We make orthopaedic devices and sell them to prosthetic clinics, whose fitters build each leg up on the wearer's own socket. We need a right above-knee leg with a microprocessor-controlled knee and a hydraulic ankle, complete from the socket's coupling to the shoe.

1. Volume is 1,200 legs a year.
2. Wearers weigh up to 125 kg. Each stride puts 1,400 N on the heel or forefoot, for 3 million strides. A single load of 2,500 N on either must do no lasting harm.
3. The knee must resist 100 N m of bending moment as the wearer goes down stairs and sits, and must bend at least 115 degrees.
4. If the battery fails, the knee must go to support, never to free swing.
5. It must run 72 hours between charges.
6. The ankle must move at least 8 degrees in all. The fitter sets its resistance by hand, separately for each direction.
7. Mass must be no more than 3 kg, with foot cover and shoe.
8. Trousers must go over it: at knee and shin, no more than 90 mm wide and 110 mm deep with the knee straight.
9. The socket carries the standard receiver: four M8 set screws that grip a four-sided male pyramid on a dome of 25 mm radius. Clinics stock 30 mm tube.
10. Short wearers need it too: the shortest build, from the floor to the socket's end, must be no more than 590 mm. Fitters lengthen it for taller wearers and set the alignment in the clinic.
11. The foot is 26 cm long and goes into an ordinary size 40 shoe.
12. It is worn outdoors in rain, from -10 to 40 °C, with protection to IP55.
13. Battery and electronics must be changeable without taking the knee joint apart.

This is a premium product; reliability comes before price. We are a machining and moulding shop. We do not lay up carbon fibre, and the only titanium we can get is a soft grade.

## Design

## What the wearer does to the leg

The forefoot load acts 124 mm ahead of the shin line and the heel load 58 mm behind it. With the ankle pivot 9 mm ahead of that line, a stride gives 1,400 × 0.115 = 161 N m at the toe and 1,400 × 0.067 = 94 N m at the heel. The proof load puts 2,500 × 0.124 = 310 N m into the tube. The knee sees 100 N m in flexion.

Three days on a small battery rule out driving the knee. At 100 N m and 2 rad/s a motor would give 200 W, and a 13.3 Wh pack would last four minutes. The hip swings the leg, and the electronics only set valves.

## Main choices

| Question | Chosen | Other way | Why it loses |
|---|---|---|---|
| Knee resistance | Piston cylinder on a 25 mm crank arm | Rotary vane, 40 mm wide, 18 mm radius, at 210 bar | It fits and holds at every angle, but seals along straight edges and corners, where it leaks. A piston seals with round rings |
| Crank arm | 25 mm | 35 mm | Its stroke is 53 mm, so each chamber grows by 16 mm, while the rod's eye, which clears the cylinder's top by only 1 mm with the 25 mm arm, comes 10 mm lower |
| Shin structure | One cast frame | Frame milled from solid | The billet, 226 × 90 × 72 mm, weighs about 4 kg, nearly all of it chips |
| Foot springs | Spring steel leaves | 7075 leaves | At 160 MPa in fatigue the toe leaf must be 9.7 mm thick, with nothing in hand. Made a sixth thicker for margin, as the steel one is, it is 11.3 mm and bends about 30% less than steel |

## One rod, oil below and air above

The cylinder rocks on trunnions 154 mm under the knee axis. Its stroke is 37 mm. With the knee straight the effective arm is 21.2 mm, so 100 N m needs 4.7 kN. The 22 mm oil piston on its 10 mm rod has 302 mm², which makes 156 bar. A relief valve opens at 210 bar, or 6.3 kN.

The rod runs out through the bottom cap, so oil volume does not change with stroke. A compensator of 10 mm bore and 26 mm travel holds 2 cm³. About 15 cm³ of oil, growing 0.07% per kelvin, needs 0.5 cm³ from 20 to 70 °C.

A 28 mm air piston on the same rod stores energy as the knee bends and returns the shin in swing. A light coil spring finishes the stroke.

The price of a crank is its dead centre, at 114 degrees. The relief valve's 6.3 kN gives 102 N m at 80 degrees, but only 75 at 90. So that the knee does not drop a wearer who is sitting down, the rod pin must move round the head, and piston and relief valve must be sized anew, until the knee holds 100 N m all the way down to the seat. This costs stroke and height.

## Two small motors

A turning spool meters the oil and a needle meters the air.

- **Spool:** 5 N of seal drag at 2 mm radius needs 0.01 N m; the gearmotor is rated at 0.05. It covers the 120 degrees from open to shut in 0.2 s at 600 degrees/s.
- **Needle:** 12 bar on a 1.5 mm seat pushes with 2.1 N; the stepper is rated at 3 N.

Gearing and lead screw hold both settings without current. If the pack drops out, capacitors on the main board carry the controller while it shuts the spool.

## Knee joint and frame

An aluminium head turns on two sealed needle bearings and a 14 mm axle. A rubber bumper meets a 12 mm cross pin as the knee straightens; 1 degree further on, the head lands on the pin itself. The same pin, with two more bumpers, stops flexion at 130 degrees. At push-off it takes 1,400 × 0.124 / 0.026 = 6.7 kN, and at proof 11.9 kN; as it is bored out to 9 mm, its bending must be worked out before release.

A magnet on the head and a sensor on the frame read the angle, so no lead crosses the joint. Strain gauges on the front and rear walls under the trunnions read the load, as all of it passes there. A third, on a trunnion rib, reads the rod's share.

## Ankle and foot

The ankle pivots 3 degrees up and 6 down. Its piston stands 27 mm behind the pivot and has 267 mm². A heel strike makes up to 94 / 0.027 = 3.5 kN, or 130 bar. The toe would put 223 bar on the oil at every stride, so a nose on the ankle body lands on the foot's carrier and takes that load metal to metal. Two needles with check valves set the two directions.

Carbon springs are closed to us. The steel toe leaf is 44 × 7 mm: 1,400 N × 79 mm / 359 mm³ = 308 MPa. The heel leaf is 46 × 6 mm: 1,400 × 54 / 276 = 274 MPa. A millimetre thinner, they would make the foot softer and lighter, but carry 419 and 394 MPa, with little fatigue margin. The carrier's seat curves up toward its nose at 3,000 mm radius. To follow it the toe leaf needs 206,000 × 7 / 6,000 = 240 MPa, so at push-off it reaches the nose; at 1,800 mm it would need 401 MPa and stay off. Both lie under the carrier, so the ground presses them onto their seat. Foam cushions under their ends add travel.

## Length and alignment

Three hardened steel pyramids, one at the socket and one at each end of the tube, let the fitter tilt each coupling 7 degrees each way. The tube is 30 × 2 mm: 310 N m / 1,155 mm³ = 268 MPa at proof, about half of 7075's yield. But each stride puts in 174 N m, or 150 MPa, close to the 160 MPa that 7075 bears in fatigue, and the clamps chafe it: a thicker wall must be worked out. As supplied, 22 mm of it shows between the adapters; for a taller wearer he fits a longer piece.

## Materials and processes at 1,200 a year

| Pieces | Material | Process | What it asks of the shape |
|---|---|---|---|
| Frame | Aluminium A356 | Investment casting, bored, painted | Inner walls drafted 0.5 degrees |
| Head, oil body, ankle body, carrier | Aluminium 7075 | Milling, anodising | Oil ways are straight drillings, plugged outside |
| Base, end caps, the knee's oil and air pistons | Aluminium 7075 | Turning | Round forms |
| Pyramids, tube adapters | Stainless 420 | Turning, milling, hardening | Radii at the pyramid's neck |
| Clamp rings | Stainless 420 | Investment casting | Bore and slit milled |
| Rods | 42CrMo4 | Turning, grinding, chrome | Short piloted sections |
| Spool and sleeve | Stainless 420 | Turning, hardening, grinding | Plain cylinders; each spool lapped to its sleeve |
| Leaves | Spring steel | Laser cutting, rolling soft, then hardening and peening | Constant thickness, taper in plan only |
| Rear cover; knee cap | PC-ABS; TPU | Injection moulding | Draft along the pull |
| Foot shell; cushions | Silicone; foam | Moulding | Cushions fill the shell under the leaves |

Bearings, lined bushes, seals, check and relief valves, motors, battery pack and sockets are bought. Casting, laser cutting, hardening and plating go to outside firms, as the shop machines and moulds. The back of the knee is open, so each electrical unit is sealed by itself or varnished.

## Assembly and service

Bushes, gauges and base go into the frame first. The cylinder is filled under vacuum on the bench, lowered in, and held by two stub shafts pressed in from outside. The leads are plugged to the main board and sealed into its tray; tray and battery then swing in through the rear opening. The motor leads run down beside the cylinder. Head, axle, rod pin and covers follow, then the tube in its adapters, and last the foot, whose ankle is built and filled by itself. Later, tray and battery can swing out with only the covers off, provided that their plugs can be reached past the head.

## Check against the brief

| Need | Verdict |
|---|---|
| 1,200 a year, premium | Processes suit; not costed |
| 1,400 N, 3 million strides | To be tested; the leaves carry 308 and 274 MPa, and a break drops the wearer. The tube, at 150 MPa, needs a thicker wall, and the stop pin a fatigue sum |
| 2,500 N once | To be tested; leaves 550 and 489 MPa, tube 268 MPa by the sums above; the stop pin's sum is still missing |
| 100 N m at the knee | To be tested up to 80 degrees, where the relief valve's setting leaves only 2% in hand; missed beyond, falling to nothing at 114 |
| Bend 115 degrees | Met: 130 |
| Support on battery failure | To be tested; valve shuts in 0.2 s |
| 72 hours | Missed as the pack ages: 13.3 Wh / 0.18 W = 74 h, with no reserve for cold or age, so 59 h at 80% capacity. It must hold 72 × 0.18 / 0.8 = 16.2 Wh, plus what a test at -10 °C asks, and gets heavier |
| Ankle 8 degrees, set each way | Met: 9 degrees, two needles |
| 3 kg | Missed: about 3.5 kg, mostly from metal where carbon would serve, and at least 15 g more with the larger pack, not counting the taller knee and the thicker tube. To the buyer: may we buy in carbon parts, or will a heavier leg do? |
| 90 × 110 mm | Met: 77 × 96 mm |
| Socket, tube, 590 mm at the shortest | Socket and tube met: four-sided pyramid on a dome of 25 mm radius, 30 mm tube; length to be checked: 534 mm as modelled, and moving the rod pin may add no more than 56 mm. A longer tube lengthens it |
| 26 cm foot, size 40 shoe | Foot met: 260 mm. Shoe to be tried: a size 40 last is 40 × 6.67 = 267 mm long, but the modelled shoe is drawn round the foot |
| -10 to 40 °C, IP55 | Oil volume covered: from 20 to -10 °C the knee's shrinks by 0.3 cm³ and the ankle's by 0.04, and their half-full compensators hold 1 and 0.07. Sealing, and resistance with cold oil, to be tested |
| Service | To be tested: tray and present battery pass the rear opening, but their plugs are fitted before the head and must be reached past it. The larger pack must be checked for room beside the cylinder and for its way out |

Three more weak spots remain. The foot is stiffer than a carbon one. The assist spring has almost no estimated margin over full strokes, so it needs a cycling test. The spool's drive has about 8 degrees of backlash, which the controller must measure as it homes.

The model that follows lacks the moved rod pin, with the knee piston and relief valve that go with it, the thicker tube and the larger pack. All three, and the stop pin's missing sum, hold up its release; all but the pack must be done before anyone walks on it.

design.py (build123d, millimetres) builds the pieces and their assembly, and ends with product, the parts list, where each made piece names the folder of its shop programs. Its other words: bodies: what moves as one, the first standing still; joins: how the copies of a body hold; joints: a tree, each at 0 in the pose drawn; holds_by: the pair that keeps a setting, or hand, or load; lifted: off the floor for this move; stops: copies that meet at the end of a range; loops: pins that close a linkage; springs: their two ends; cables: drawn only; order: each copy with the way it comes from, and how far; show: about six seconds of the product at work; stands: false if it is held, hung or bolted down; mounted: what a wall, door or bench holds; bends: pressed aside as the other moves; part_of: the larger machine; carries: the load of its use; yearly: how many are made in a year; spec: the ratings, loads, sizes and flows of such a product; drives: what moves each axis. Part 1 of 4:

FILE: design.py
"""Forward is +x; the leg's outer side is -y."""
import math
from functools import cache

from build123d import *


KNEE_HEIGHT, LEAN, FLEXED = 495.4, 34, 30
PYLON_ALIGN, FOOT_ALIGN, TOE_OUT = -4, -4, -4
FLEXION, OVERSTRETCH, DORSI, PLANTAR = 130, 1, 3, 6

# Shell, from the knee axis. Rows: z, rear, front, half width, x of the widest line, side curvature (1/m), x of the crease, x of the rear corner, angle at the crease
SHELL = [(-205, -29, 29, 29, 0, 33, 14, -14, 0), (-188, -32, 33, 31, 0, 15, 19, -16, 6), (-168, -35, 35, 33, 0, 4, 23, -18, 14), (-140, -39, 38, 33.6, 0, 2.5, 26, -21, 20),
         (-100, -43, 40, 34.3, 1, 2.5, 29, -27, 25), (-45, -43, 42, 34.9, 4, 2.5, 31, -27, 28), (-8, -44, 43, 35.4, 12, 1.8, 32, -30, 28), (20, -46, 47, 35.8, 22, 1.5, 35, -34, 24),
         (27, -45, 47, 34.8, 24, 1.5, 35, -34, 20), (32, -42, 44, 31.5, 25, 1.5, 34, -32, 16), (34, -37, 39, 26.5, 25, 1.5, 30, -29, 14)]
SEAM, SHOULDER, CROWN = SHELL[0][0], SHELL[-4][0], SHELL[-1][0]
FRAME_WALL, COVER_WALL, CAP_WALL, BOND = 2.1, 2, 2.5, 0.1
CHEEK, CHEEK_DRAFT = 32, 0.5  # half the room between the flat inner walls at the knee axis
CHEEK_BOSS, CHEEK_BOSS_Y, CHEEK_BOSS_R, CHEEK_BOSS_SLOPE = [(-24, 16.5), (10, 16.5), (50, 4)], 26, 17, 20  # half of the boss in each cheek that carries axle and stop pin
FRAME_EDGE = [(-50, -131), (-40, -127), (-33, -106), (-26, -77), (-22, -45), (-20.2, -15), (-19.2, 1), (-15.5, 13.5), (-7, 20.5)]
WING_LINE = [(-48, -152), (-42, -146), (-37, -135), (-26, -104), (-18, -77), (-8, -44), (2, -10), (11, 16), (19, 40)]
WING_CREASE, WING_RISE = [(-34, -124), (-31, -99), (-23, -72), (-15, -45), (-9, -15), (-5, 26)], 0.5  # the wing stands proud ahead of this line
PANEL_FRONT, PANEL_REAR = [(25, -19), (27, -47), (27.5, -79), (24, -112), (16, -140), (6, -167), (-3, -179), (-11, -172), (-18, -151), (-24, -126)], [(-23, -104), (-15.5, -77), (-5.5, -44), (1, -23)]
PANEL_DEPTH = 0.4  # a shallow panel in each side of the frame
OPENING = [(-50, -99), (-39, -89), (-29, -70), (-24, -45), (-24, -21), (-30, -4), (-34, 12), (-31, 25), (-21, 31)]
CAP_LINE = [(0, -25), (8, -14), (19, -8), (33, -8), (54, -15)]
HEAD_WINDOW, WINDOW_LEAN, COVER_SEAM = (52, 50), 4, 0.3  # the window widens toward the back, so that the mould shuts at an angle
COVER_HEM, HEM_Z, HEM_DRAFT = (37.2, 40.3), -102, 1  # half axes and middle of the ellipse that trims the rear cover's lower edge to a land, seen from behind
KEY_NOTCH = [(-21, 36), (-9, 22.5), (30, 20), (30, 40)]  # lets a key reach the side screws of the socket's receiver; its edges lean to the mould's pull
COLLAR_H, COLLAR_D = 14, 43
FLOOR_T, BASE_PILOT, BASE_BOLT, BASE_BOLT_R, BASE_BOLT_HOLE = 8, (28, 4), (6, 16), 19, 6.6  # the frame's floor is bolted to the base
DRAIN = ((-COLLAR_D / 2 - 8, 0, 10.5), (1, 0, 0), (2, COLLAR_D / 2))  # lets rain out of the base
LOCK_SPOT, DRAIN_SPOT = (5, 3.5), (3, 3)  # spot faces in the base's cone: diameter, depth
BLANK, BLANK_SLOPE = (-33.9, -176), 8  # a blanking cap low on the calf

# Pyramid and receiver: the standard four-sided prosthetic pyramid on an R25 dome, gripped by four M8 set screws
DOME_R, DOME_SINK, DOME_D, DOME_LAND = 25, 15, 39, 23
PYRAMID_TOP, PYRAMID_FLATS, PYRAMID_CORNERS, PYRAMID_TAPER, PYRAMID_FACE = 20, 16.5, 21, 14, 8.5
SPIGOT_D, SPIGOT_L, FINE = 24, 9, 1  # M24 x 1
SPIGOT_SEAT = ((SPIGOT_D, SPIGOT_L + 1.5), (SPIGOT_D - FINE, SPIGOT_L + 3))
PYRAMID_ROOT, SPIGOT_RELIEF, PYRAMID_HOLLOW = 2, 1, (17, 11)  # radii at the neck and behind the thread
SHIM = (25, 35, 0.2)  # chosen so that the tightened pyramid stands square: a quarter turn is 0.25 of shim, and the set spans 0.3
LOCK_SCREW, LOCK_POCKET, LOCK_DEPTH, LOCK_DROP = (4, 8), (4.2, 4.6, 2), 1.5, 4.5  # a pocket under each face, tall enough for any shim, so one always meets the lock screw
MOUTH_D, GRIP_Z, GRIP_SCREW, REAR_GRIP_SCREW = 35, 15.8, (8, 18), (8, 14)
RECEIVER_D, RECEIVER_FLATS, RECEIVER_CORNER, RECEIVER_DEPTH = 25, 25.5, 6, 19.5  # a rounded square, in which the pyramid tilts 7 degrees each way
PYRAMID_NECK = PYRAMID_FLATS - 2 * PYRAMID_FACE * math.tan(math.radians(PYRAMID_TAPER))
MOUTH = math.sqrt(DOME_R ** 2 - MOUTH_D ** 2 / 4)
GRIP_R = PYRAMID_FLATS / 2 - (PYRAMID_TOP - GRIP_Z) * math.tan(math.radians(PYRAMID_TAPER))

# Pylon: the standard 30 mm tube in two clamp adapters
TUBE_D, TUBE_WALL, TUBE_BARE = 30, 2, 22
ADAPTER_L, BELL, SLEEVE_D, NECK_D, TUBE_STOP = 54, ((38, 0), (41, 8), (41, 14)), 34, 33, 24
RING_D, RING_H, RING_EDGE, SLIT, SLIT_L, SLIT_END = 37.5, 9, 0.6, 1.5, 20, 3
PINCH_X, PINCH_W, PINCH_SCREW, PINCH_HOLE, PINCH_SEAT = -22, 14, (5, 18), 5.3, 8.8
PYLON_L = 2 * ADAPTER_L + TUBE_BARE

# Knee joint
ARM, ARM_ANGLE, TRUNNION = 25, 156, -154  # rod pin from the knee axis, and its angle with the knee straight
HEAD_W, HEAD_TOP, HEAD_FRONT, HUB_R, LUG_R, FORK, FORK_X = 38, 25, 22, 15, 9.5, 13, -14
NOSE_X, NOSE_TOP, NOSE_UNDER, CRADLE_R, TAIL_R, TAIL_T, HEAD_FILLET = 32, 14, 5.5, 8, 32, 8, 6.5
BOSS_D, BOSS_W, WASHER_SEAT = 26, 44, (22, 0.7)
KNEE_BEARING, KNEE_SEAT, AXLE_D = (14, 20, 16), 19.97, 13.99  # sealed drawn cups HK1416-2RS, in an R6 seat and on an h5 axle
EYE_BEARING, TRUNNION_BEARING, ANKLE_BEARING, BEARING_FLANGE = (10, 12, 12), (10, 12, 9), (10, 12, 9), (18, 1)  # PTFE-lined wrapped bushes, ISO 3547
STOP_X, STOP_D, STOP_BORE, STOP_L, BUMPER_D, BUMPER_BORE, BUMPER_L, BUMPER_Y = 26, 12, 9, 68, 8, 3, 6, 12.5
STOP_SHOULDER, STOP_PUNCH = 33.5, 10  # the stop pin lands on a shoulder in the outer cheek, whose hole takes a punch; the knee cap covers its other end
ROD_PIN, MAGNET = (10, 35), (BOSS_D, 32, 3)
WASHER_T, END_PLAY, RUN, PRESS, DOWEL, EXPAND = 1, 0.1, 0.03, 0.04, 0.02, 0.02  # dowel holes are reamed under size; plugs and check valves are over size
LEAD_IN = 0.5  # how much wider, on each side, the cone is that leads an O-ring into its bore
SPOT_LEAD = 1  # how far above its hole a spot face begins
INSERT_Y, HEAD_Y = BOSS_W / 2 + WASHER_T + END_PLAY, BOSS_W / 2 + WASHER_SEAT[1]
SPACER_BORE, SPACER_L = 16, 2 * (HEAD_Y - KNEE_BEARING[2])
KNEE_INSERT_D, KNEE_FLANGE = 25, (28, 34.2, 35)  # flange: diameter, from, to
AXLE_L, AXLE_SCREW, AXLE_HEAD, KEY, CHIP_ROOM = 60, (6, 12), 13.44, 5, 0.6
STUB_TIP, STUB_END, STUB_THREAD, PIVOT_RIB, PIVOT_PLAY = 13, 33, 6, 18, 0.5
STUB_SCREW, STUB_SCREW_Y, STUB_SCREW_LEAN, STUB_GROOVE = (3, 5), 17, 20, (3.2, 0.5)  # a set screw, leaning toward the rear opening, keeps each stub shaft in; groove: width, depth
PIVOT_CAP, CAP_STEM, PIVOT_DISH = (12.5, 2), 3, (13.5, 24, 1)  # dish: floor, rim, depth

# Hybrid cylinder, from the trunnion axis
ROD_D, STUD_D, STUD_L, ROD_PILOT, PILOT_PLAY, OIL_BORE, AIR_BORE = 10, 6, 8, (6.5, 3), 0.02, 22, 28
EYE_R, EYE_W, EYE_NECK, EYE_DROP = 8.5, 12, 11, 18.5
UPPER_ROD_L, MIDDLE_ROD_L, TAIL_ROD_L, TAIL_KEY = 49, 55.5, 53, 4
AIR_PISTON_H, AIR_WEB, AIR_RECESS, OIL_PISTON_H = 7, 2, 23.5, 8
BUSH_D, BUSH_L, BUSH_OVER, ROD_WAY = 14, 4, 0.05, 10.1  # a bush is reamed so much over its rod's size, and closes by 0.03 as it is pressed in
WIDE_GROOVE, NARROW_GROOVE, FINE_GROOVE = (2.7, 1.65), (2, 1.2), (1.4, 0.8)  # width and depth for O-rings of 2, 1.5 and 1 mm cord
WIDE_GLIDE, NARROW_GLIDE, AIR_ROD_GLIDE, STORE_GLIDE = (2.7, 1.75), (2, 1.35), (2, 1.3), (2, 1.25)  # the same with less squeeze, for rings that must slide freely
BACKUP_T, WIPER_H, TAIL_WIPER = 1, 3, (BUSH_D, 5)  # a back-up ring shuts the reamed rod way behind each oil seal; a wiper sits wherever a rod comes out
GLAND = ((BUSH_D, BUSH_L), (ROD_D + 2 * WIDE_GLIDE[1], BUSH_L + WIDE_GLIDE[0] + BACKUP_T))
AIR_GLAND = ((BUSH_D, WIPER_H + BUSH_L), (ROD_D + 2 * AIR_ROD_GLIDE[1], WIPER_H + BUSH_L + AIR_ROD_GLIDE[0]))
CAP_THREAD, CAP_FLANGE, CAP_THREAD_L, CAP_L, CAP_GROOVE, SPANNER = 24, (27, 1.5), 5.5, 13, 9, (2, 3, 9.6)  # spanner holes: diameter, depth, radius
CAP_SEAT = ((CAP_THREAD, CAP_THREAD_L + 1.5), (CAP_THREAD - FINE, CAP_THREAD_L + 3))
BODY_BOTTOM, OIL_TOP, AIR_FLOOR, BODY_NECK, BODY_TOP = -19.5, 43.5, 53.5, 51, 66
BODY_HALF, BODY_FRONT, BODY_EDGE, MANIFOLD_BOTTOM, RIB_X, RIB_HALF, NECK_HALF = 14.5, 29, 2.5, -14.5, -25, 7.5, 18.5
TRUNNION_D, TRUNNION_Y, GUSSET = 19, 23, 6.5
BARREL_D, BARREL_TOP, BARREL_ROOF, BARREL_THREAD, BARREL_NOSE, BARREL_HOLES, BLEED = 35, 109.5, 10, 32, (30.2, 2.5), 12, ((2, 7.5), (0.6, 3))
BARREL_SEAL, BARREL_LAND = (30.4, 32.8, 4), 1.5  # root, bore and depth of the O-ring's seat; the land above the ring centres the barrel
SPRING_WELL, ASSIST_SPRING = (18, 24, 7.5), (1.3, 22, 5.5, 82)  # spring: wire, outside, coils, free length; it is shot-peened, its ends are ground, and it has room to swell as it closes
VALVE_X, VALVE_Y, PORT_D, PLUG, GALLERY_D, GALLERY_PLUG, OIL_CHECK, SMALL_CHECK, RELIEF = 22.5, 8, 2.5, (3, 3.4), 6, (7, 5), (5.5, 8), (3, 6), (5.5, 14)
GALLERY_X, GALLERY_Y = 21, 7  # far enough in to leave each cross hole's plug its whole seat and shoulder
LOW_PORT, RELIEF_Z, VALVE_PORT, CHECK_Z, HIGH_PORT, AIR_PORT, AIR_VENT = -5, 5.5, 29, 31.5, 41.8, 49.5, 57.3
LINER_Z, LINER_GROOVE, LINER_PORT, LINER_PIN, LINER_PIN_AT, LINER_SLOT = 21.5, (7.6, 3), 2, (2, 12), (18.3, 55), 2.5  # the spool's sleeve: the motor's nose holds it down, and a pin keeps it from turning
LINER_BORES, LINER_STEPS, LINER_SEALS = (9, 9.5, 10), (27, 39.8, 50), (25.3, 35.5, 46)  # its bore widens above each O-ring, so none is pushed past a port
SPOOL_PLAY, SPOOL_SHUT = 0.01, 120  # degrees from open to shut; each spool is lapped to its own sleeve after grinding
SPOOL_D, SPOOL_Z, SPOOL_L, SPOOL_LAND, SPOOL_STEM, SPOOL_SLOT, SPOOL_WAIST, SPOOL_GROOVE, TANG = 6, 21.8, 39.5, 27, 4, (2, 1.2), (3.4, 4), 32.5, (1.5, 2.8)
TANG_SLOT = 1.65  # leaves the motor's tang 0.09 on each side, so it never pushes the spool aside; the controller measures the backlash as it homes
METER_W, METER_R, METER_OFF, METER_ANGLE = 0.5, 2.8, 0.3, -45  # the floor of a metering groove is an eccentric arc
HOME_PIN, HOME_H, HOME_FLAT = (1.5, 3), 2.5, 0.15  # a half-moon at the spool's foot meets this pin at both ends of its turn, and homes the encoder
GEARMOTOR, STEPPER, NOSE_PITCH, NOSE_L, SHAFT_D, SHAFT_IN = (11, 12, 39), (8, 10, 20), 0.5, 4.5, 3, 14  # motors: thread of the nose, diameter, length
SEAT_Z, SEAT_D, NEEDLE_BORE, NEEDLE_CONE, NEEDLE_LIFT, NEEDLE_STUD = 55, 1.5, 4, (15, 1.5), 1.5, (2, 4)
# The oil compensator holds 2 cm3 and is charged half full at 20 C: it bottoms at 110 C, and at -20 C has 0.5 cm3 left for what the seals weep.
STORE_X, STORE_D, STORE_TOP, STORE_RIB, STORE_SCREW, STORE_TRAVEL, STORE_VENT, STORE_LINK_X = -20, 10, 37.5, (-27.5, 39.5), (12, 6), 26, -11, -16.5
STORE_PISTON, STORE_STEM, STORE_TIP, STORE_LAND, STORE_SPRING, RESTRICTOR = 8, 6, 1, 2.5, (1, 9.4, 11.5, 46), (2.5, 3)
SETTING_ROD = (3, 0.5, 4)  # a rod screwed into the piston's stem holds it at mid-travel while the cylinder is filled and closed
PROBE, PROBE_AT = (3, 10), (26, 0.5)  # a thermistor in the oil body; the controller warns at 70 C
FILL_SCREW, FILL_HEAD = (8, 5.5), (12, 2.5)  # M8 x 1, with a seal under its head

# Electronics
BOARD_T, BOARD_SCREW, BOARD_INSERT, COVER_SCREW, PILOT = 1, (2, 4), (3, 3), (2.2, 6.5), 1.8
TRAY, TRAY_WALL, TRAY_AT, TRAY_BOSS, LID_T = (40, 88, 9.5, 3.5), 1.3, (3, -86), (5.6, 4.7), 0.8
TRAY_ROOT, BOSS_ROOT = 0.7, 0.4  # radii inside the tray, at the foot of its walls and of its bosses
MAIN_BOARD, MAIN_HOLES = (35, 83), (27, 62)
TOP_PLUGS, BOTTOM_PLUGS, SIDE_PLUG, NOTCH = (-12, 8), (-10.5, 1, 11.5), -21.5, (7.5, 4.5)
BATTERY, BATTERY_AT, PAD_T = (34, 102, 9), (4, -86), 1
LID, PAD = (*TRAY[:2], LID_T, TRAY[3]), (BATTERY[0] - 2, BATTERY[1] - 2, PAD_T, 3)
ANGLE_BOARD, ANGLE_CASE, ANGLE_AT, ANGLE_PLUG, ANGLE_NOTCH = (16, 12), (19, 15, 5.6, 2.3), (5.5, -27.5), -1.8, 3
ANGLE_LID = (*ANGLE_CASE[:2], LID_T, ANGLE_CASE[3])
CONSOLE_AT, CONSOLE_BOARD, CONSOLE_SCREWS, KEY_ROW, KEY_PITCH, PORT_ROW = (-36, -113), (38, 26), 32, 6, 14, -7
CONSOLE_HOLES, CONSOLE_PLUG = [(side * CONSOLE_SCREWS / 2, KEY_ROW) for side in (-1, 1)], (-14.5, -5)
KEYPAD, KEY_D, KEY_H, LIGHT_D, SWITCH_H = (26, 11, 4.3), 7, 9, 2.5, 2.6
LEAD_D, LEAD_PLUG, PLUG_STEM, PLUG_KEY = 2.6, (8, 4.5), (5, 3), 0.6
PACK_PLUG_X, LEAD_SOCKET, GAUGE_SOCKET_AT = -8, (8, 10, 4.5), (-15, -142)
PORT, PORT_SEAT, PORT_COVER = (8, 4), (12, 8.2), (11, 1.2, 2.5)
TETHER_X, TETHER_W, TETHER_STUD, TETHER_BARB, TETHER_Z = -12, 3, 2.4, 3.6, 3.6  # the port cover's strap and its barbed stud
COVER_SCREWS, COVER_SCREW_X, SCREW_PAD = (18, -134), -40.3, (-33.3, 5)
# All the load passes the walls under the trunnions: the sum of a front and a rear gauge is the weight, their difference the shin's bending, 30 microstrain for 1250 N or for 20 N m.
# A third gauge on a trunnion's rib reads the rod's force, whose share the controller takes out of both.
GAUGE, GAUGE_Z, GAUGE_WALLS, RIB_GAUGE_Z = (6, 12, 0.4), -164, ((33.5, 173.6), (-33.6, 8.5)), -180  # walls: x of each flat, and the way it faces

# Ankle, from the ground under the pylon with the foot level
MOUTH_HEIGHT, ANKLE_STEP, ANKLE_BOTTOM, ANKLE_R, ANKLE_REAR_R = 154, 139, 96, 22, 20
ANKLE_COLLAR_D, ANKLE_SHOULDER, ANKLE_BLEND, ANKLE_EDGE = 41, 146, 1, 1
ANKLE_TOP = MOUTH_HEIGHT - MOUTH + DOME_SINK
PIVOT, DAMPER_X, DAMPER_Z, ANKLE_LUG_R, ANKLE_LUG_W, ANKLE_PIN, DAMPER_PIN = (9, 83), -18, 78, 10, 22, (10, 38), (6, 35)
LUG_ROOT, LUG_CORNER, BROW = 3, 2, (6, 5)  # radii round the lug's root and on its rear edges; the brow, so far out and so high, lengthens that root
TOE_STOP, TOE_STOP_TOP = (34, 42), [(42.5, 80), (31, ANKLE_BOTTOM)]  # the lug's nose lands on the carrier between these x, and takes the toe's load off the oil
DAMPER_ROD, DAMPER_BUSH, DAMPER_HUB, DAMPER_STUB, DAMPER_EYE, DAMPER_CLEAR = 12, 15, (17, 1.5), 10, 8, 0.3
ANKLE_HOLLOW, FLANK_HOLLOW, DAMPER_HOLLOW, CARRIER_HOLE = (3.5, 16, 40), (-9, 15.5, 7, 38), (7, 44), (34, 65, 7)  # lightening holes
DAMPER_GLAND = ((DAMPER_BUSH, BUSH_L), (DAMPER_ROD + 2 * NARROW_GROOVE[1], BUSH_L + NARROW_GROOVE[0] + BACKUP_T))
DAMPER_WAY, DAMPER_WIPER = 12.1, (16, WIPER_H)
ADJUSTER_R, ADJUSTER_ANGLE, ADJUSTER_D, ADJUSTER_BORE, ADJUSTER_SEAT, ADJUSTER_PROUD, ADJUSTER_LIFT, ADJUSTER_KEY = 15.5, 135, 6, 4, 120.5, 2, 0.8, 3
ADJUSTER_SEAL, ADJUSTER_THREAD, ADJUSTER_NECK, ADJUSTER_COLLAR, ADJUSTER_SPARE, ADJUSTER_PITCH = 6, 6, (3, 3.1), (4.8, 1), 0.6, 0.5  # spare: how far it opens beyond its setting
ADJUSTER_PLUG, ADJUSTER_SLOT, ADJUSTER_SAW, ADJUSTER_SAW_AT = (2.98, 2), 0.6, 10, (5.8, -2.7)  # a close plug under the cone, with a slot that runs out toward it
KEEPER_PIN, KEEPER_OFF, ANKLE_PORT_D, ANKLE_VENT, PIN_SCREW, ANKLE_CHECK_Z = (1.5, 10), 2.3, 2, (2, 135), (4, 5), 111.5
ANKLE_STORE_AT, ANKLE_STORE_D, ANKLE_STORE_SCREW, ANKLE_STORE_PISTON, ANKLE_STORE_TIP, ANKLE_STORE_STEM, ANKLE_STORE_TRAVEL = (-9, -15.5), 6, (8, 6), 8, 3.5, 3.5, 5  # oil compensator
ANKLE_STORE_TOP, ANKLE_STORE_PORT, ANKLE_STORE_VENT, VENT_X, VENT_SLANT, ANKLE_STORE_SPRING = 121, 118.6, (1.5, 13), -1.5, 25, (0.5, 5.4, 6, 15.5)
STORE_SPOT, KEEPER_SPOT, VENT_SPOT = (4, 3.2), (2.5, 0.6), (2.5, 0.7)  # spot faces for the holes that meet the body at a slant: diameter, depth
ANKLE_ARM, PIN_DROP = PIVOT[0] - DAMPER_X, PIVOT[1] - DAMPER_Z
pin_height = lambda toe_down: PIVOT[1] + (ANKLE_ARM * math.sin(math.radians(toe_down)) - PIN_DROP) / math.cos(math.radians(toe_down))
block_x = lambda toe_down: PIVOT[0] + (PIN_DROP * math.sin(math.radians(toe_down)) - ANKLE_ARM) / math.cos(math.radians(toe_down))
DAMPER_STROKE, DAMPER_FLOOR = pin_height(PLANTAR) - pin_height(-DORSI), ANKLE_BOTTOM + CAP_L
DAMPER_ROOF = DAMPER_FLOOR + DAMPER_CLEAR + OIL_PISTON_H + 2 * DAMPER_HUB[1] + DAMPER_STROKE
CARRIER_W, CARRIER_FLOOR, CARRIER_SEAT, CARRIER_ENDS, CARRIER_NOSE_R, CARRIER_TAIL, TAIL_CORNER = 38, 72, 58, (-5, 45), 2, (-31, 90.3, 69), 6  # tail: its end, and its top and bottom there
SLIDE_BLOCK, SLIDE_FLANGE, SLIDE_PLAY, SLIDE_WINDOW, ROD_SLOT, ROD_SLOT_END = (10, 8.5), (15, 1.8), 0.06, (17, 3.1), 16, -8  # window: length, corners
POCKET_END, POCKET_W, POCKET_R = PIVOT[0] - ANKLE_LUG_R - 5, ANKLE_LUG_W + 2 * (BEARING_FLANGE[1] + END_PLAY), 4.5
# Both lie under the carrier, which they press on; their bolts stand behind the line that each bends over
TOE_T, TOE_W, TOE_ROOT, TOE_GAP, TOE_TIP_R, TOE_PATH = 7, 44, -4, 22, 5, (48, (48, -16), 50, (48, 16), 21)  # path: straights, and (inside radius, degrees up) for bends
HEEL_T, HEEL_W, HEEL_ROOT, HEEL_TIP_W, HEEL_TIP_R, HEEL_PATH = 6, 46, 19, 32, 14, (22, (40, -9), 22, (40, 9), 28)
BLADE_ROOT_W, TOE_FLARE, BLADE_CORNER, BLADE_BLEND, BLADE_WAIST, SPLIT_R = 32, 34, 4, 6, 16, 1.5
ROCKER_X, ROCKER_R = 20, 3000  # from here on the carrier's seat is an arc: at push-off the toe spring rolls onto it as far as the nose
BLADE_SCREW, BLADE_BOLT_X, BLADE_BOLT_Y, BLADE_HOLE = (8, 25), 9, 7.5, 8.4

# Foot shell, size 26. Rows: x, outer side, inner side, sole, height of the widest line, top, fullness of the upper half (%)
LAST = [(-78, -7, 7, 34, 44, 58, 55), (-74, -18, 18, 24, 42, 78, 55), (-64, -26, 26, 20, 42, 100, 54), (-48, -31, 31, 19, 44, 124, 54), (-20, -35, 34, 19, 46, 150, 54), (12, -38, 35, 18, 44, 148, 54),
        (38, -41, 37, 16, 36, 113, 54), (60, -43, 39, 14, 32, 84, 52), (88, -45, 43, 12, 26, 64, 50), (120, -44, 46, 12, 24, 50, 52), (152, -36, 46, 15, 27, 46, 55), (172, -23, 38, 20, 30, 43, 55), (182, -7, 21, 27, 33, 39, 55)]
RIM, RIM_LIP, RIM_BEAD, FOOT_MOUTH, FOOT_MOUTH_X = [(-90, 110), (-60, 104), (-10, 97), (44, 104), (70, 110)], 3, 0.8, (90, 49), -7
FOOT_WALL, HEEL_LIP, HEEL_LIP_T, HEEL_LIP_GRIP = 2.1, -58, 4, 0.2
HEEL_CUSHION, TOE_CUSHION, HEEL_STRIKE, PUSH_OFF = -36, 104, -58, 124  # x where each cushion ends toward the arch, and where the ground's force peaks
SOCK = [(97, 2, 8, 0), (101, 2, 7.2, 0), (104.5, 2.8, 6, 0), (108, 1.8, 3.6, -2), (111.5, 2.8, 3.4, -4), (115, 1.6, 1.8, -4), (118.5, 2.4, 2.4, -5), (121.5, 1.8, 1.8, -6),
        (124.5, 3.3, 3.3, -6), (127, 2.4, 2.4, -6)]  # its folds and its hem: z, thickness at the sides and ends, slope
SHOE_HEEL, SHOE_TOE = (-82.5, -1, 1, 42, 44, 47, 55), (186.5, 6, 9, 32, 33, 34, 55)
SOLE = [(-89.5, -2, 2, 12, 14, 22, 70), (-88, -9, 9, 6, 12, 26, 70), (-81, -23, 23, 1, 9, 27, 70), (-62, -34, 33, 0, 8, 26, 70), (-30, -36, 35, 0, 8, 25, 70), (0, -33, 31, 3, 10, 23, 70), (26, -32, 29, 7, 12, 21, 70), (52, -43, 37, 2, 9, 20, 70),
        (88, -50, 47, 0, 8, 19, 70), (120, -50, 51, 0, 8, 19, 70), (152, -43, 51, 3, 11, 22, 70), (173, -28, 41, 11, 18, 27, 70), (184, -7, 21, 21, 26, 31, 70), (186, 5, 9, 26, 28, 30, 70)]
TOPLINE = [(-95, 104), (-66, 95), (-40, 80), (10, 61), (60, 48), (112, 41), (134, 52)]
STRAP, STRAP_TAB, SHOE_WALL = [(60, 12), (79, 90), (95, 86), (78, 12)], (72, -50, 20, 30, 18), 2.5  # tab: x, y, z, length, width
HEEL_COUNTER, TOE_CAP, BINDING, OVERLAY = [(-72, 92), (-64, 65), (-50, 43), (-26, 24), (3, 16)], [(99, 15), (140, 30), (160, 38), (166, 56)], 4, 0.7
TREADS = [(-72, 1, 2), (-60, 0, 2), (-48, 0, 2), (-36, 0, 2), (-24, 0, 2), (90, 2, 6), (112, 2, 6), (134, 3, 6), (154, 6, 6), (170, 11, 5)]  # x, z, width
TREAD_ARCH = 3  # the rim that stands round each wide tread
SIDE_VENTS = [[(-64, 83), (-57, 63), (-43, 44), (-24, 30), (57, 24), (60, 42), (10, 54), (-40, 73)], [(84, 22), (104, 23), (130, 31), (110, 35), (87, 37)]]  # the perforated panels, from the side
TOP_VENTS, TOP_VENTS_Z = [(122, -32), (146, -27), (158, -12), (159, 22), (148, 36), (122, 36), (134, 20), (138, 2), (134, -16)], 32  # and from above
VENT_D, VENT_PITCH = 1.3, 5


# ---- Helpers

def polar(r, degrees, about=(0, 0)):
    return about[0] + r * math.cos(math.radians(degrees)), about[1] + r * math.sin(math.radians(degrees))


def turned(*points):
    """Half of a round piece, from (diameter, z) corners."""
    return Face(Wire.make_polygon([(d / 2, 0, z) for d, z in points]))


def stepped(z, *steps, bore=0):
    """Half of a shaft that starts at z: (diameter, z where it ends) for each step."""
    points = [(bore, z)]
    for d, end in steps:
        points += [(d, points[-1][1]), (d, end)]
    return turned(*points, (bore, points[-1][1]))


def rims(part, *places):
    """The round edges at each (diameter, z)."""
    return [e for e in part.edges().filter_by(GeomType.CIRCLE) if any(abs(2 * e.radius - d) < 1e-3 and (e.arc_center - Vector(0, 0, z)).length < 1e-3 for d, z in places)]


def drill(at, along, *steps, point=140, lead=0):
    """Cuts a stepped hole: (diameter, depth) for each step; it starts with a lead-in and ends in the drill's point, as each step of a twist drill (118) does."""
    (d, depth), slope = steps[-1], 1 / math.tan(math.radians(point / 2))
    points = [(0, -0.5), (steps[0][0] + 2 * lead, -0.5), (steps[0][0] + 2 * lead, 0)]
    for k, (size, end) in enumerate(steps):
        start = points[-1][1] + (points[-1][0] - size) / 2 * slope * (point == 118) if k else lead
        points += [(size, start), (size, end)]
    outline = turned(*dict.fromkeys([*points, (0, depth + d / 2 * slope)]))
    add(Plane(at, z_dir=along) * Solid.revolve(outline, 360, Axis.Z), mode=Mode.SUBTRACT)


def lead_in(at, along, d, depth, width=LEAD_IN, angle=30):
    """Cuts the cone that leads an O-ring into a bore which begins at that depth."""
    end = depth + width / math.tan(math.radians(angle))
    add(Plane(at, z_dir=along) * Solid.revolve(turned((0, depth), (d + 2 * width, depth), (d, end), (0, end)), 360, Axis.Z), mode=Mode.SUBTRACT)


def spot_face(hole, d, depth):
    """The flat on which a hole starts where the face slopes: its diameter, and its depth from the hole's start."""
    at, along = Vector(hole[0]), Vector(hole[1])
    return tuple(at - SPOT_LEAD * along), hole[1], (d, SPOT_LEAD + depth)


def tapped(d, pitch, screw):
    """The steps of a blind thread for a screw that goes in so far."""
    return (d, screw + 1.5 * pitch), (round(d - pitch, 1), screw + 3.2 * pitch)


def hex_socket(z, flats, depth, down=1):
    """A broached hexagon over its pilot hole."""
    drill((0, 0, z), (0, 0, -down), (flats, depth + CHIP_ROOM))
    extrude(Face(Wire.make_polygon([(*polar(flats / math.sqrt(3), 60 * k), z) for k in range(6)])), depth, dir=(0, 0, -down), mode=Mode.SUBTRACT)


def side_view(*runs):
    """An outline in the x-z plane: a spline through each run of three points or more, straight lines between the rest."""
    edges, runs = [], [[Vector(x, 0, z) for x, z in run] for run in runs]
    for run, after in zip(runs, runs[1:] + runs[:1]):
        if len(run) > 1:
            edges.append(Edge.make_spline(run) if len(run) > 2 else Edge.make_line(*run))
        edges.append(Edge.make_line(run[-1], after[0]))
    return Face(Wire(edges))


def across(outline, half=70):
    return Solid.extrude(Pos(0, -half, 0) * outline, (0, 2 * half, 0))


def corners(sketch, *points):
    return [min(sketch.vertices(), key=lambda v: math.dist((v.X, v.Y), p)) for p in points]


def even(rows, step):
    """Rows at even steps, on curves that pass through the given ones without overshooting them."""
    gaps = [math.hypot(b[0] - a[0], max(abs(v - u) for u, v in zip(a[1:4], b[1:4]))) for a, b in zip(rows, rows[1:])]
    rates = [[(v - u) / h for u, v in zip(a, b)] for a, b, h in zip(rows, rows[1:], gaps)]
    slopes = [rates[0], *([2 * p * q / (p + q) if p * q > 0 else 0 for p, q in zip(a, b)] for a, b in zip(rates, rates[1:])), rates[-1]]
    out, count = [], round(sum(gaps) / step)
    for i in range(count + 1):
        s, k = i * sum(gaps) / count, 0
        while k < len(gaps) - 1 and s > gaps[k]:
            s, k = s - gaps[k], k + 1
        t, h = s / gaps[k], gaps[k]
        out.append([(1 + 2 * t) * (1 - t) ** 2 * a + t * (1 - t) ** 2 * h * p + t * t * (3 - 2 * t) * b + t * t * (t - 1) * h * q for a, b, p, q in zip(rows[k], rows[k + 1], slopes[k], slopes[k + 1])])
    return out


def shell_section(z, rear, front, half, crest, curvature, crease, corner, kink):
    """A crowned side, a crease to the rounded shin front, and a rounded calf."""
    side = lambda x: half - curvature * (x - crest) ** 2 / 2000
    slope = lambda x: -curvature * (x - crest) / 1000

    def end(x, tip, rise, full=0.62):
        apex = (tip - math.copysign(0.5, tip), side(x) + rise * (tip - x))
        return [(x, side(x)), (x + full * (apex[0] - x), side(x) + full * (apex[1] - side(x))), (tip + full * (apex[0] - tip), full * apex[1]), (tip, 0)]

    curves = [end(crease, front, math.tan(math.atan(slope(crease)) - math.radians(kink)))[::-1],
              [(crease, side(crease)), ((crease + corner) / 2, side(crease) + slope(crease) * (corner - crease) / 2), (corner, side(corner))], end(corner, rear, slope(corner))]
    curves += [[(x, -y) for x, y in c[::-1]] for c in curves[::-1]]
    return Wire([Edge.make_bezier(*[(x, y, z) for x, y in c]) for c in curves])


@cache
def shell(out=0.0):
    """The knee's outer form, or a surface so far outside it."""
    sections = []
    for z, rear, front, half, crest, curvature, crease, corner, kink in even(SHELL, 8):
        up, wide = out * max(z - SHOULDER, 0) / (CROWN - SHOULDER), out * min((CROWN + 2 - z) / 10, 1)
        sections.append(shell_section(z + up, rear - wide, front + wide, half + wide, crest, 1000 / (1000 / curvature + out), crease + 0.4 * wide, corner - 0.3 * wide, kink))
    return Solid.make_loft(sections)


def foot_section(x, outer, inner, sole, widest, top, fullness):
    full, flat = fullness / 100, 0.7
    lower = [[(0, sole), (y * flat, sole), (y, widest - flat * (widest - sole)), (y, widest)] for y in (inner, outer)]
    upper = [[(y, widest), (y, widest + full * (top - widest)), (y * full, top), (0, top)] for y in (inner, outer)]
    return Wire([Edge.make_bezier(*[(x, y, z) for y, z in c]) for c in (lower[0], upper[0], upper[1][::-1], lower[1][::-1])])


def grown(rows, out):
    return [(x + out * min(max((x + 10) / 50, -1), 1), a - out, b + out, sole - out, widest, top + out, full) for x, a, b, sole, widest, top, full in rows]


@cache
def last(out=0.0):
    """The foot's outer form, or a surface so far outside it."""
    return Solid.make_loft([foot_section(*row) for row in grown(even(LAST, 8), out)])


def cheek(z):
    return CHEEK + z * math.tan(math.radians(CHEEK_DRAFT))


# ---- Knee frame and covers

def below_frame_edge():
    """What lies under the frame's open edge, with a notch for the console board."""
    with BuildPart() as below:
        add(across(side_view([(-70, SEAM - 30), (-70, FRAME_EDGE[0][1] - 2)], FRAME_EDGE, [(70, FRAME_EDGE[-1][1] + 1), (70, SEAM - 30)])))
        with BuildSketch(console().offset(-8)) as notch:
            with Locations((0, -CONSOLE_BOARD[1] / 2 - 1.5)):
                Trapezoid(CONSOLE_BOARD[0] + 6, 2 * CONSOLE_BOARD[1], 92, align=(Align.CENTER, Align.MIN))
            fillet(notch.vertices(), 2)
        extrude(amount=30, mode=Mode.SUBTRACT)
    return below.part


def frame_room():
    """The room in the frame: flat, drafted side walls, two pads for the cover's screws, a rib from the floor up to each trunnion, a boss in each cheek, and flats for the gauges."""
    with BuildPart() as room:
        add(shell(-FRAME_WALL))
        with BuildSketch(Plane.YZ):
            low, high = SEAM + FLOOR_T, CROWN + 10
            Polygon((-cheek(low), low), (cheek(low), low), (cheek(high), high), (-cheek(high), high), align=None)
        extrude(amount=70, both=True, mode=Mode.INTERSECT)
        with BuildSketch(Plane.XY.offset(CONSOLE_AT[1])):
            with Locations(*((SCREW_PAD[0] - 0.15, side * COVER_SCREWS[0] / 2) for side in (-1, 1))):
                RectangleRounded(15, SCREW_PAD[1], 1, align=(Align.MAX, Align.CENTER))
        extrude(amount=-60, taper=-0.5, mode=Mode.SUBTRACT)
        for side in (-1, 1):
            with BuildSketch(Plane.XZ.offset(side * RIB_Y)):
                with Locations((0, SEAM)):
                    SlotCenterToCenter(2 * (TRUNNION - SEAM), PIVOT_RIB, rotation=90)
            extrude(amount=side * 15, mode=Mode.SUBTRACT)
            with BuildSketch(Plane((0, side * CHEEK_BOSS_Y, 0), x_dir=(1, 0, 0), z_dir=(0, side, 0))) as boss:
                Polygon(*((x, -z) for x, z in CHEEK_BOSS), *CHEEK_BOSS[::-1], align=None)
                fillet([v for v in boss.vertices() if v.X == CHEEK_BOSS[1][0]], CHEEK_BOSS_R)
            extrude(amount=9, taper=-CHEEK_BOSS_SLOPE, mode=Mode.SUBTRACT)
        with BuildSketch(*gauge_seats()[:2]):
            RectangleRounded(GAUGE[0] + 2, GAUGE[1] + 2, 1)
        extrude(amount=2)
    return room.part


def gauge_seats():
    """On the front wall, the rear wall and the inner trunnion's rib; z points away from the metal."""
    walls = [Plane((x, 0, GAUGE_Z), x_dir=(0, 1, 0), z_dir=(polar(1, facing)[0], 0, polar(1, facing)[1])) for x, facing in GAUGE_WALLS]
    return [*walls, Plane((0, RIB_Y, RIB_GAUGE_Z), x_dir=(1, 0, 0), z_dir=(0, -1, 0))]


RIB_Y, DISH_Y = TRUNNION_Y + PIVOT_PLAY + BEARING_FLANGE[1], TRUNNION_Y + PIVOT_PLAY + TRUNNION_BEARING[2]
BASE_BOLTS = [polar(BASE_BOLT_R, 45 + 90 * k) for k in range(4)]
# Small holes drilled in the frame: a point on the outside, the way in, diameter, depth
FRAME_HOLES = [((BLANK[0], 0, BLANK[1]), (polar(1, BLANK_SLOPE)[0], 0, polar(1, BLANK_SLOPE)[1]), KEY, 6),
               *(((COVER_SCREW_X, side * COVER_SCREWS[0] / 2, COVER_SCREWS[1]), (1, 0, 0), PILOT, 8) for side in (-1, 1))]


@cache
def frame_outside():
    """The frame's outer form, with its side panels and a dish round each trunnion."""
    with BuildPart() as outside:
        add(shell())
        add(across(side_view(PANEL_FRONT, PANEL_REAR)) - shell(-PANEL_DEPTH), mode=Mode.SUBTRACT)
        floor, rim, depth = PIVOT_DISH
        dish = Solid.revolve(turned((0, 0), (floor, 0), (rim, depth), (rim, 5), (0, 5)), 360, Axis.Z)
        add([Plane((0, side * DISH_Y, TRUNNION), z_dir=(0, side, 0)) * dish for side in (-1, 1)], mode=Mode.SUBTRACT)
    return outside.part


def frame_casting():
    with BuildPart() as casting:
        add(frame_outside())
        add(below_frame_edge(), mode=Mode.INTERSECT)
        add(frame_room(), mode=Mode.SUBTRACT)
    return casting.part


def make_frame():
    with BuildPart() as frame:
        add(frame_casting())
        for side in (-1, 1):
            drill((0, side * 40, 0), (0, -side, 0), (KNEE_FLANGE[0] + BOND, 40 - KNEE_FLANGE[1] + END_PLAY), (KNEE_INSERT_D, 20))
            drill((0, side * 40, TRUNNION), (0, -side, 0), (TRUNNION_BEARING[1], 20))
        drill((STOP_X, 40, 0), (0, -1, 0), (STOP_D + RUN, 40 + STOP_SHOULDER), (STOP_PUNCH, 80))
        drill((0, 0, SEAM), (0, 0, 1), (BASE_PILOT[0], FLOOR_T + 1), point=180, lead=0.5)
        for x, y in BASE_BOLTS:
            drill((x, y, SEAM), (0, 0, 1), (BASE_BOLT_HOLE, FLOOR_T + 0.5))
        for at, along, d, depth in FRAME_HOLES:
            drill(at, along, (d, depth))
    return frame.part


def behind_wing_line(shift=0.0):
    return Pos(shift, 0, 0) * across(side_view(WING_LINE, [(WING_LINE[-1][0], 70), (-90, 70)], [(-90, -190), (WING_LINE[0][0], -190)]))


def wing_room():
    return behind_wing_line() - across(side_view(KEY_NOTCH[:2], KEY_NOTCH[2:]))


def before_opening():
    return across(side_view([(-60, -170), (-60, OPENING[0][1] - 2)], OPENING, [(60, OPENING[-1][1] + 4), (60, -170)]))


def console():
    """The console board's underside; its z points out of the calf."""
    return Plane((CONSOLE_AT[0], 0, CONSOLE_AT[1]), x_dir=(0, -1, 0), z_dir=(-1, 0, 0))


def console_bosses():
    """What stands on the inside of the rear cover: the keypad's seat, two screw bosses, the charging port's collar and a boss for its cover's stud."""
    with BuildPart() as bosses:
        with BuildSketch(console().offset(BOARD_T + KEYPAD[2])):
            with Locations((0, KEY_ROW)):
                RectangleRounded(KEYPAD[0], KEYPAD[1], 3)
        extrude(amount=5, taper=-1)
        with BuildSketch(console().offset(BOARD_T)):
            with Locations(*CONSOLE_HOLES):
                Circle(TRAY_BOSS[0] / 2)
        extrude(amount=8, taper=-1)
        with BuildSketch(console().offset(BOARD_T + PORT[1] / 2)):
            with Locations((0, PORT_ROW)):
                Circle(PORT_SEAT[0] / 2 - 0.5)
        extrude(amount=7, taper=-1)
        with BuildSketch(console().offset(TETHER_Z)):
            with Locations((TETHER_X, PORT_ROW)):
                Circle(TETHER_BARB / 2 + 0.7)
        extrude(amount=5, taper=-1)
        add(shell(BOND + COVER_WALL / 2), mode=Mode.INTERSECT)
        for x, y in CONSOLE_HOLES:
            drill(console().from_local_coords((x, y, BOARD_T)), (-1, 0, 0), (BOARD_INSERT[0], BOARD_INSERT[1] + 0.5), point=180)
    return bosses.part


def port_rims():
    """The flat seats of the port's cover and of its strap's end."""
    return [console() * Pos(x, PORT_ROW, PORT_SEAT[1] - h) * Solid.make_cone(d / 2 + slope * h, d / 2, h) for x, d, h, slope in ((0, PORT_SEAT[0], 2, 0.25), (TETHER_X, TETHER_BARB + 1.4, 3.4, 0.03))]


def console_holes():
    """Holes for the keys, the light, the charging port, its cover's stud and two screws."""
    tapered = lambda d, x, y: console() * Pos(x, y, 2) * Solid.make_cone(d / 2, d / 2 + 0.15, 12)
    holes = [*(tapered(KEY_D + 0.4, side * KEY_PITCH / 2, KEY_ROW) for side in (-1, 1)), tapered(LIGHT_D + 0.2, 0, KEY_ROW), tapered(PORT[0] + 0.1, 0, PORT_ROW),
             tapered(TETHER_STUD + 0.1, TETHER_X, PORT_ROW)]
    seat = Solid.revolve(stepped(-3, (COVER_SCREW[0] + 0.3, 0), (4.6, 4)), 360, Axis.Z)
    return holes + [Plane((COVER_SCREW_X, side * COVER_SCREWS[0] / 2, COVER_SCREWS[1]), z_dir=(-1, 0, 0)) * seat for side in (-1, 1)]

def beyond_hem():
    """What lies outside the land on the rear cover's lower edge."""
    with BuildPart() as waste:
        depth = 2 * COVER_HEM[0]
        with Locations((0, 0, HEM_Z)):
            Box(depth, 2 * depth, depth, align=(Align.MAX, Align.CENTER, Align.MAX))
        for x in (-depth, 0):
            with BuildSketch(Plane.YZ.offset(x)), Locations((0, HEM_Z)):
                Ellipse(*(r + (x - COVER_SCREW_X) * math.tan(math.radians(HEM_DRAFT)) for r in COVER_HEM))
        loft(ruled=True, mode=Mode.SUBTRACT)
    return waste.part


@cache
def cover_outside():
    with BuildPart() as outside:
        add(shell(BOND + COVER_WALL + WING_RISE))
        behind_crease = across(side_view(WING_CREASE, [(WING_CREASE[-1][0], 70), (-90, 70)], [(-90, SEAM - 10), (WING_CREASE[0][0], SEAM - 10)]))
        add(behind_crease - shell(BOND + COVER_WALL), mode=Mode.SUBTRACT)
        add(beyond_hem(), mode=Mode.SUBTRACT)
    return outside.part


def make_rear_cover():
    with BuildPart() as cover:
        add(cover_outside())
        add(shell(BOND), mode=Mode.SUBTRACT)
        add(before_opening(), mode=Mode.INTERSECT)
        add(wing_room(), mode=Mode.INTERSECT)
        add(console_bosses())
        add(port_rims())
        add(console_holes(), mode=Mode.SUBTRACT)
    return cover.part


def above_cap_line():
    return across(side_view(CAP_LINE, [(90, CAP_LINE[-1][1]), (90, 70)], [(-20, 70), (-20, CAP_LINE[0][1])]))


def head_window():
    with BuildPart() as window:
        length, width = HEAD_WINDOW
        with BuildSketch(Plane.XY.offset(SHOULDER + 2)):
            Trapezoid(width + 2 * length * math.tan(math.radians(WINDOW_LEAN)), length, 90 - WINDOW_LEAN, rotation=-90)
        extrude(amount=30)
    return window.part


def make_knee_cap():
    with BuildPart() as cap:
        add(shell(BOND + CAP_WALL))
        add(shell(BOND), mode=Mode.SUBTRACT)
        add(above_cap_line(), mode=Mode.INTERSECT)
        add(behind_wing_line(COVER_SEAM), mode=Mode.SUBTRACT)
        add(head_window(), mode=Mode.SUBTRACT)
    return cap.part


def lock_thread(z, angle, surface):
    """The thread for a pyramid's lock screw, from the surface at that radius into the pyramid's seat."""
    return (*polar(surface, angle), z), (*polar(-1, angle), 0), (LOCK_SCREW[0], surface - SPIGOT_D / 2 + 2)


BASE_LOCK = lock_thread(LOCK_DROP - SHIM[2], 90, COLLAR_D / 2 + 4)
BASE_SPOTS = [spot_face(BASE_LOCK, *LOCK_SPOT), spot_face(DRAIN, *DRAIN_SPOT)]
BASE_THREAD = tapped(BASE_BOLT[0], 1, BASE_BOLT[1] - FLOOR_T)


def make_base():
    with BuildPart() as base:
        top, rim, pilot = COLLAR_H + BASE_PILOT[1], 2 * SHELL[0][2], BASE_PILOT[0] - RUN
        revolve(turned((0, 0), (COLLAR_D, 0), (rim, COLLAR_H - 1.5), (rim, COLLAR_H), (pilot, COLLAR_H), (pilot, top), (0, top)), Axis.Z)
        fillet(rims(base, (COLLAR_D, 0)), 2)
        chamfer(rims(base, (pilot, top), (rim, COLLAR_H)), 0.5)
        drill((0, 0, 0), (0, 0, 1), SPIGOT_SEAT[0], (SPIGOT_D - FINE, top + 1), lead=0.3)
        for x, y in BASE_BOLTS:
            drill((x, y, COLLAR_H), (0, 0, -1), *BASE_THREAD, point=118)
        for spot in BASE_SPOTS:
            drill(*spot, point=180)
        drill(*BASE_LOCK)
        drill(*DRAIN)
    return base.part


def dome_height(d):
    return math.sqrt(DOME_R ** 2 - d * d / 4) - DOME_SINK


def pyramid_blank():
    with BuildPart() as blank:
        with BuildSketch(Plane.XZ):
            with BuildLine():
                Polyline((DOME_LAND / 2, dome_height(DOME_LAND)), (0, dome_height(DOME_LAND)), (0, 0), (DOME_D / 2, 0), (DOME_D / 2, dome_height(DOME_D)))
                RadiusArc((DOME_D / 2, dome_height(DOME_D)), (DOME_LAND / 2, dome_height(DOME_LAND)), -DOME_R)
            make_face()
        revolve(axis=Axis.Z)
        revolve(stepped(-SPIGOT_L, (SPIGOT_D, 0), (PYRAMID_CORNERS, PYRAMID_TOP)), Axis.Z)
        with Locations((0, 0, -SPIGOT_RELIEF)):
            Torus(SPIGOT_D / 2, SPIGOT_RELIEF, mode=Mode.SUBTRACT)
        chamfer(rims(blank, (SPIGOT_D, -SPIGOT_L)), 0.7)
        drill((0, 0, -SPIGOT_L), (0, 0, 1), PYRAMID_HOLLOW)
    return blank.part


def make_pyramid():
    with BuildPart() as pyramid:
        add(pyramid_blank())
        land, neck, out = dome_height(DOME_LAND), PYRAMID_NECK / 2, DOME_D / 2
        for k in range(4):
            with BuildSketch(Plane.XZ.rotated((0, 0, 90 * k))) as flank:
                Polygon((neck, land), (out, land), (out, PYRAMID_TOP), (PYRAMID_FLATS / 2, PYRAMID_TOP), (neck, PYRAMID_TOP - PYRAMID_FACE), align=None)
                fillet(corners(flank, (neck, land)), PYRAMID_ROOT)
            extrude(amount=out, both=True, mode=Mode.SUBTRACT)
            with BuildSketch(Plane.XZ.rotated((0, 0, 90 * k)).offset(SPIGOT_D / 2)):
                with Locations((0, -LOCK_DROP)):
                    RectangleRounded(*LOCK_POCKET)
            extrude(amount=-LOCK_DEPTH, mode=Mode.SUBTRACT)
    return pyramid.part


# ---- Knee joint

LOCK_THREAD = lock_thread(HEAD_TOP + SHIM[2] - LOCK_DROP, 0, HEAD_FRONT)
STOP_GAP = STOP_X * math.tan(math.radians(OVERSTRETCH))
# Seats of the bumpers, which just touch the stop pin with the knee straight or at OVERSTRETCH short of full flexion: the bumper's face, and the way into the head
on_tail = lambda r, above=0.0: polar(r, -FLEXION, polar(STOP_D / 2 + above, -FLEXION - 90))
BUMPER_SEATS = [((STOP_X, 0, STOP_D / 2), (0, 0, 1)),
                *(((on_tail(STOP_X, -STOP_GAP)[0], side * BUMPER_Y, on_tail(STOP_X, -STOP_GAP)[1]), (polar(1, -FLEXION - 90)[0], 0, polar(1, -FLEXION - 90)[1])) for side in (-1, 1))]
BUMPER_SEAT = (BUMPER_D - 0.2, BUMPER_L)


def make_knee_head():
    with BuildPart() as head:
        lug, back = polar(ARM, ARM_ANGLE), on_tail(TAIL_R, TAIL_T)
        with BuildSketch(Plane.XZ) as outline:
            Polygon((0, NOSE_UNDER), (NOSE_X, NOSE_UNDER), (NOSE_X, NOSE_TOP), (HEAD_FRONT, NOSE_TOP), (HEAD_FRONT, HEAD_TOP), (-HEAD_FRONT, HEAD_TOP), (lug[0] - LUG_R, lug[1] + LUG_R / 2),
                    back, on_tail(TAIL_R), on_tail(0), align=None)
            Circle(HUB_R)
            fillet(corners(outline, (HUB_R, NOSE_UNDER), on_tail(HUB_R), (HEAD_FRONT, NOSE_TOP)), HEAD_FILLET)
            fillet(corners(outline, (lug[0] - LUG_R, lug[1] + LUG_R / 2)), LUG_R)
            fillet(corners(outline, (NOSE_X, NOSE_TOP), (HEAD_FRONT, HEAD_TOP), (-HEAD_FRONT, HEAD_TOP), back), 2)
            with Locations(polar(CRADLE_R - STOP_D / 2, OVERSTRETCH - 90, polar(STOP_X, OVERSTRETCH))):  # the cradle that lands on the stop pin
                Circle(CRADLE_R, mode=Mode.SUBTRACT)
        extrude(amount=HEAD_W / 2, both=True)
        Cylinder(BOSS_D / 2, BOSS_W, rotation=(90, 0, 0))
        Cylinder(WASHER_SEAT[0] / 2, 2 * HEAD_Y, rotation=(90, 0, 0))
        with Locations((FORK_X, 0, 0)):
            Box(ARM, FORK, 4 * ARM, align=(Align.MAX, Align.CENTER, Align.CENTER), mode=Mode.SUBTRACT)
        for side in (-1, 1):
            drill((0, side * HEAD_Y, 0), (0, -side, 0), (KNEE_SEAT, HEAD_Y), lead=0.3)
            drill((lug[0], side * HEAD_W / 2, lug[1]), (0, -side, 0), (ROD_PIN[0] - DOWEL, HEAD_W / 2), lead=0.4)
        drill((0, 0, HEAD_TOP), (0, 0, -1), *SPIGOT_SEAT, point=180, lead=0.3)
        drill(*LOCK_THREAD)
        for seat, point in zip(BUMPER_SEATS, (180, 118, 118)):
            drill(*seat, BUMPER_SEAT, point=point)
    return head.part


AXLE_THREAD = AXLE_SCREW[1] - (KNEE_FLANGE[2] - AXLE_L / 2) + 2


def make_knee_axle():
    with BuildPart() as axle:
        Cylinder(AXLE_D / 2, AXLE_L)
        chamfer(axle.edges().filter_by(GeomType.CIRCLE), 0.6)
        for side in (-1, 1):
            drill((0, 0, side * AXLE_L / 2), (0, 0, -side), (AXLE_SCREW[0], AXLE_THREAD), (AXLE_SCREW[0] - 1, AXLE_L / 2), lead=0.3)
    return axle.part


def make_knee_insert():
    """A cup that its screw pulls onto the axle's end, so the axle sets the head's end play."""
    with BuildPart() as insert:
        d, start, end = KNEE_FLANGE
        top, hole = end - INSERT_Y, AXLE_SCREW[0] + 0.4
        revolve(stepped(0, (KNEE_INSERT_D - RUN, start - INSERT_Y), (d, top)), Axis.Z)
        chamfer(rims(insert, (KNEE_INSERT_D - RUN, 0)), 0.3)
        drill((0, 0, 0), (0, 0, 1), (KNEE_BEARING[0] + DOWEL, AXLE_L / 2 - INSERT_Y), point=180, lead=0.4)
        drill((0, 0, top), (0, 0, -1), (hole, top), lead=(AXLE_HEAD - hole) / 2)
    return insert.part


def make_stub_shaft():
    """Its thread takes a puller, and its groove the tip of a set screw."""
    with BuildPart() as stub:
        d, length = TRUNNION_BEARING[0], STUB_END - STUB_TIP
        revolve(stepped(0, *grooved(d, d, STUB_SCREW_Y - STUB_TIP, STUB_GROOVE), (d, length)), Axis.Z)
        chamfer(rims(stub, (d, 0), (d, length)), 0.6)
        drill((0, 0, length), (0, 0, -1), *tapped(STUB_THREAD, 1, CAP_STEM), lead=0.3)
    return stub.part


def make_pivot_cap():
    with BuildPart() as cap:
        d, height = PIVOT_CAP
        with BuildSketch(Plane.XZ):
            with BuildLine():
                Polyline((0, height), (0, -0.5), (KEY / 2 - 1.1, -0.5), (KEY / 2 - 1, -CAP_STEM), (KEY / 2 - 0.3, -CAP_STEM), ((KEY - BOND) / 2, 0.4 - CAP_STEM), ((KEY - BOND) / 2, 0), (d / 2, 0), (d / 2, 0.6))
                TangentArc((0, height), (d / 2, 0.6), tangent=(1, 0))
            make_face()
        revolve(axis=Axis.Z)
    return cap.part


def ring(inside, outside, length, edge=0.0):
    with BuildPart() as piece:
        revolve(stepped(0, (outside, length), bore=inside), Axis.Z)
        if edge:
            chamfer(piece.edges().filter_by(GeomType.CIRCLE), edge)
    return piece.part


def dowel(d, length):
    return ring(0, d, length, d / 10)


def make_knee_washer():
    return ring(WASHER_SEAT[0] - BOND, BOSS_D, WASHER_T)


def make_bearing_spacer():
    return ring(SPACER_BORE, KNEE_BEARING[1] - BOND, SPACER_L, 0.3)


def make_stop_pin():
    return ring(STOP_BORE, STOP_D, STOP_L, 0.5)


def make_bumper():
    return ring(BUMPER_BORE, BUMPER_D, BUMPER_L)


# ---- Hybrid cylinder

# Cross holes of the oil body: a point on the outside, the way in, and the steps
PORT_DEPTH = BODY_FRONT - 5.5
CHECK_SHOULDER = CHECK_Z + OIL_CHECK[1]  # the oil presses the check valve onto this shoulder
BODY_PORTS = [((BODY_FRONT, GALLERY_Y, LOW_PORT), (-1, 0, 0), PLUG, (PORT_D, PORT_DEPTH)),  # lower chamber to the gallery
              ((VALVE_X, BODY_HALF, VALVE_PORT), (0, -1, 0), PLUG, (PORT_D, BODY_HALF + VALVE_Y)),  # gallery to the spool
              ((VALVE_X, BODY_HALF, HIGH_PORT), (0, -1, 0), PLUG, (PORT_D, BODY_HALF + VALVE_Y)),  # spool to the way over the check valve
              ((BODY_FRONT, GALLERY_Y, HIGH_PORT), (-1, 0, 0), PLUG, (PORT_D, PORT_DEPTH)),  # from there to the upper chamber
              ((BODY_FRONT, VALVE_Y, AIR_PORT), (-1, 0, 0), PLUG, (PORT_D, PORT_DEPTH - 1.5)),  # air chamber to the needle's seat
              ((BODY_FRONT, -GALLERY_Y, LOW_PORT), (-1, 0, 0), PLUG, (PORT_D, PORT_DEPTH)),  # lower chamber to the relief valve, which lets out under the spool
              ((RIB_X, 0, HIGH_PORT), (1, 0, 0), PLUG, (RESTRICTOR[0], -RIB_X - 10))]  # compensator to the upper chamber
BODY_VENTS = [((RIB_X, 0, AIR_PORT), (1, 0, 0), SMALL_CHECK, (PORT_D, -RIB_X - 11)),  # air inlet
              ((VALVE_X, BODY_HALF, AIR_VENT), (0, -1, 0), (2, BODY_HALF - VALVE_Y)),  # air outlet
              ((STORE_RIB[0], 0, STORE_VENT), (1, 0, 0), (1.5, STORE_X - STORE_RIB[0])),  # behind the compensator, below its bore, so that its O-ring passes no edge
              ((STORE_LINK_X, 0, STORE_TOP), (0, 0, 1), (PORT_D, HIGH_PORT - STORE_TOP)),  # from the compensator up to the restrictor
              ((GALLERY_X, GALLERY_Y, CHECK_SHOULDER), (0, 0, 1), (PORT_D, HIGH_PORT - CHECK_SHOULDER))]  # through the check valve's shoulder
# The sleeve pin's seat, and the hole through which it is punched out
LINER_PIN_HOLE = ((LINER_PIN_AT[0], -BODY_HALF, LINER_PIN_AT[1]), (0, 1, 0), (LINER_PIN[0] - DOWEL, LINER_PIN[1] + 0.6), (LINER_PIN[0] - 0.4, 2 * BODY_HALF))
# Holes for a pin spanner, and the barrel's bleed, whose small bore cushions the end of extension
CAP_DRILLINGS = [((0, side * SPANNER[2], -CAP_FLANGE[1]), (0, 0, 1), SPANNER[:2]) for side in (-1, 1)]
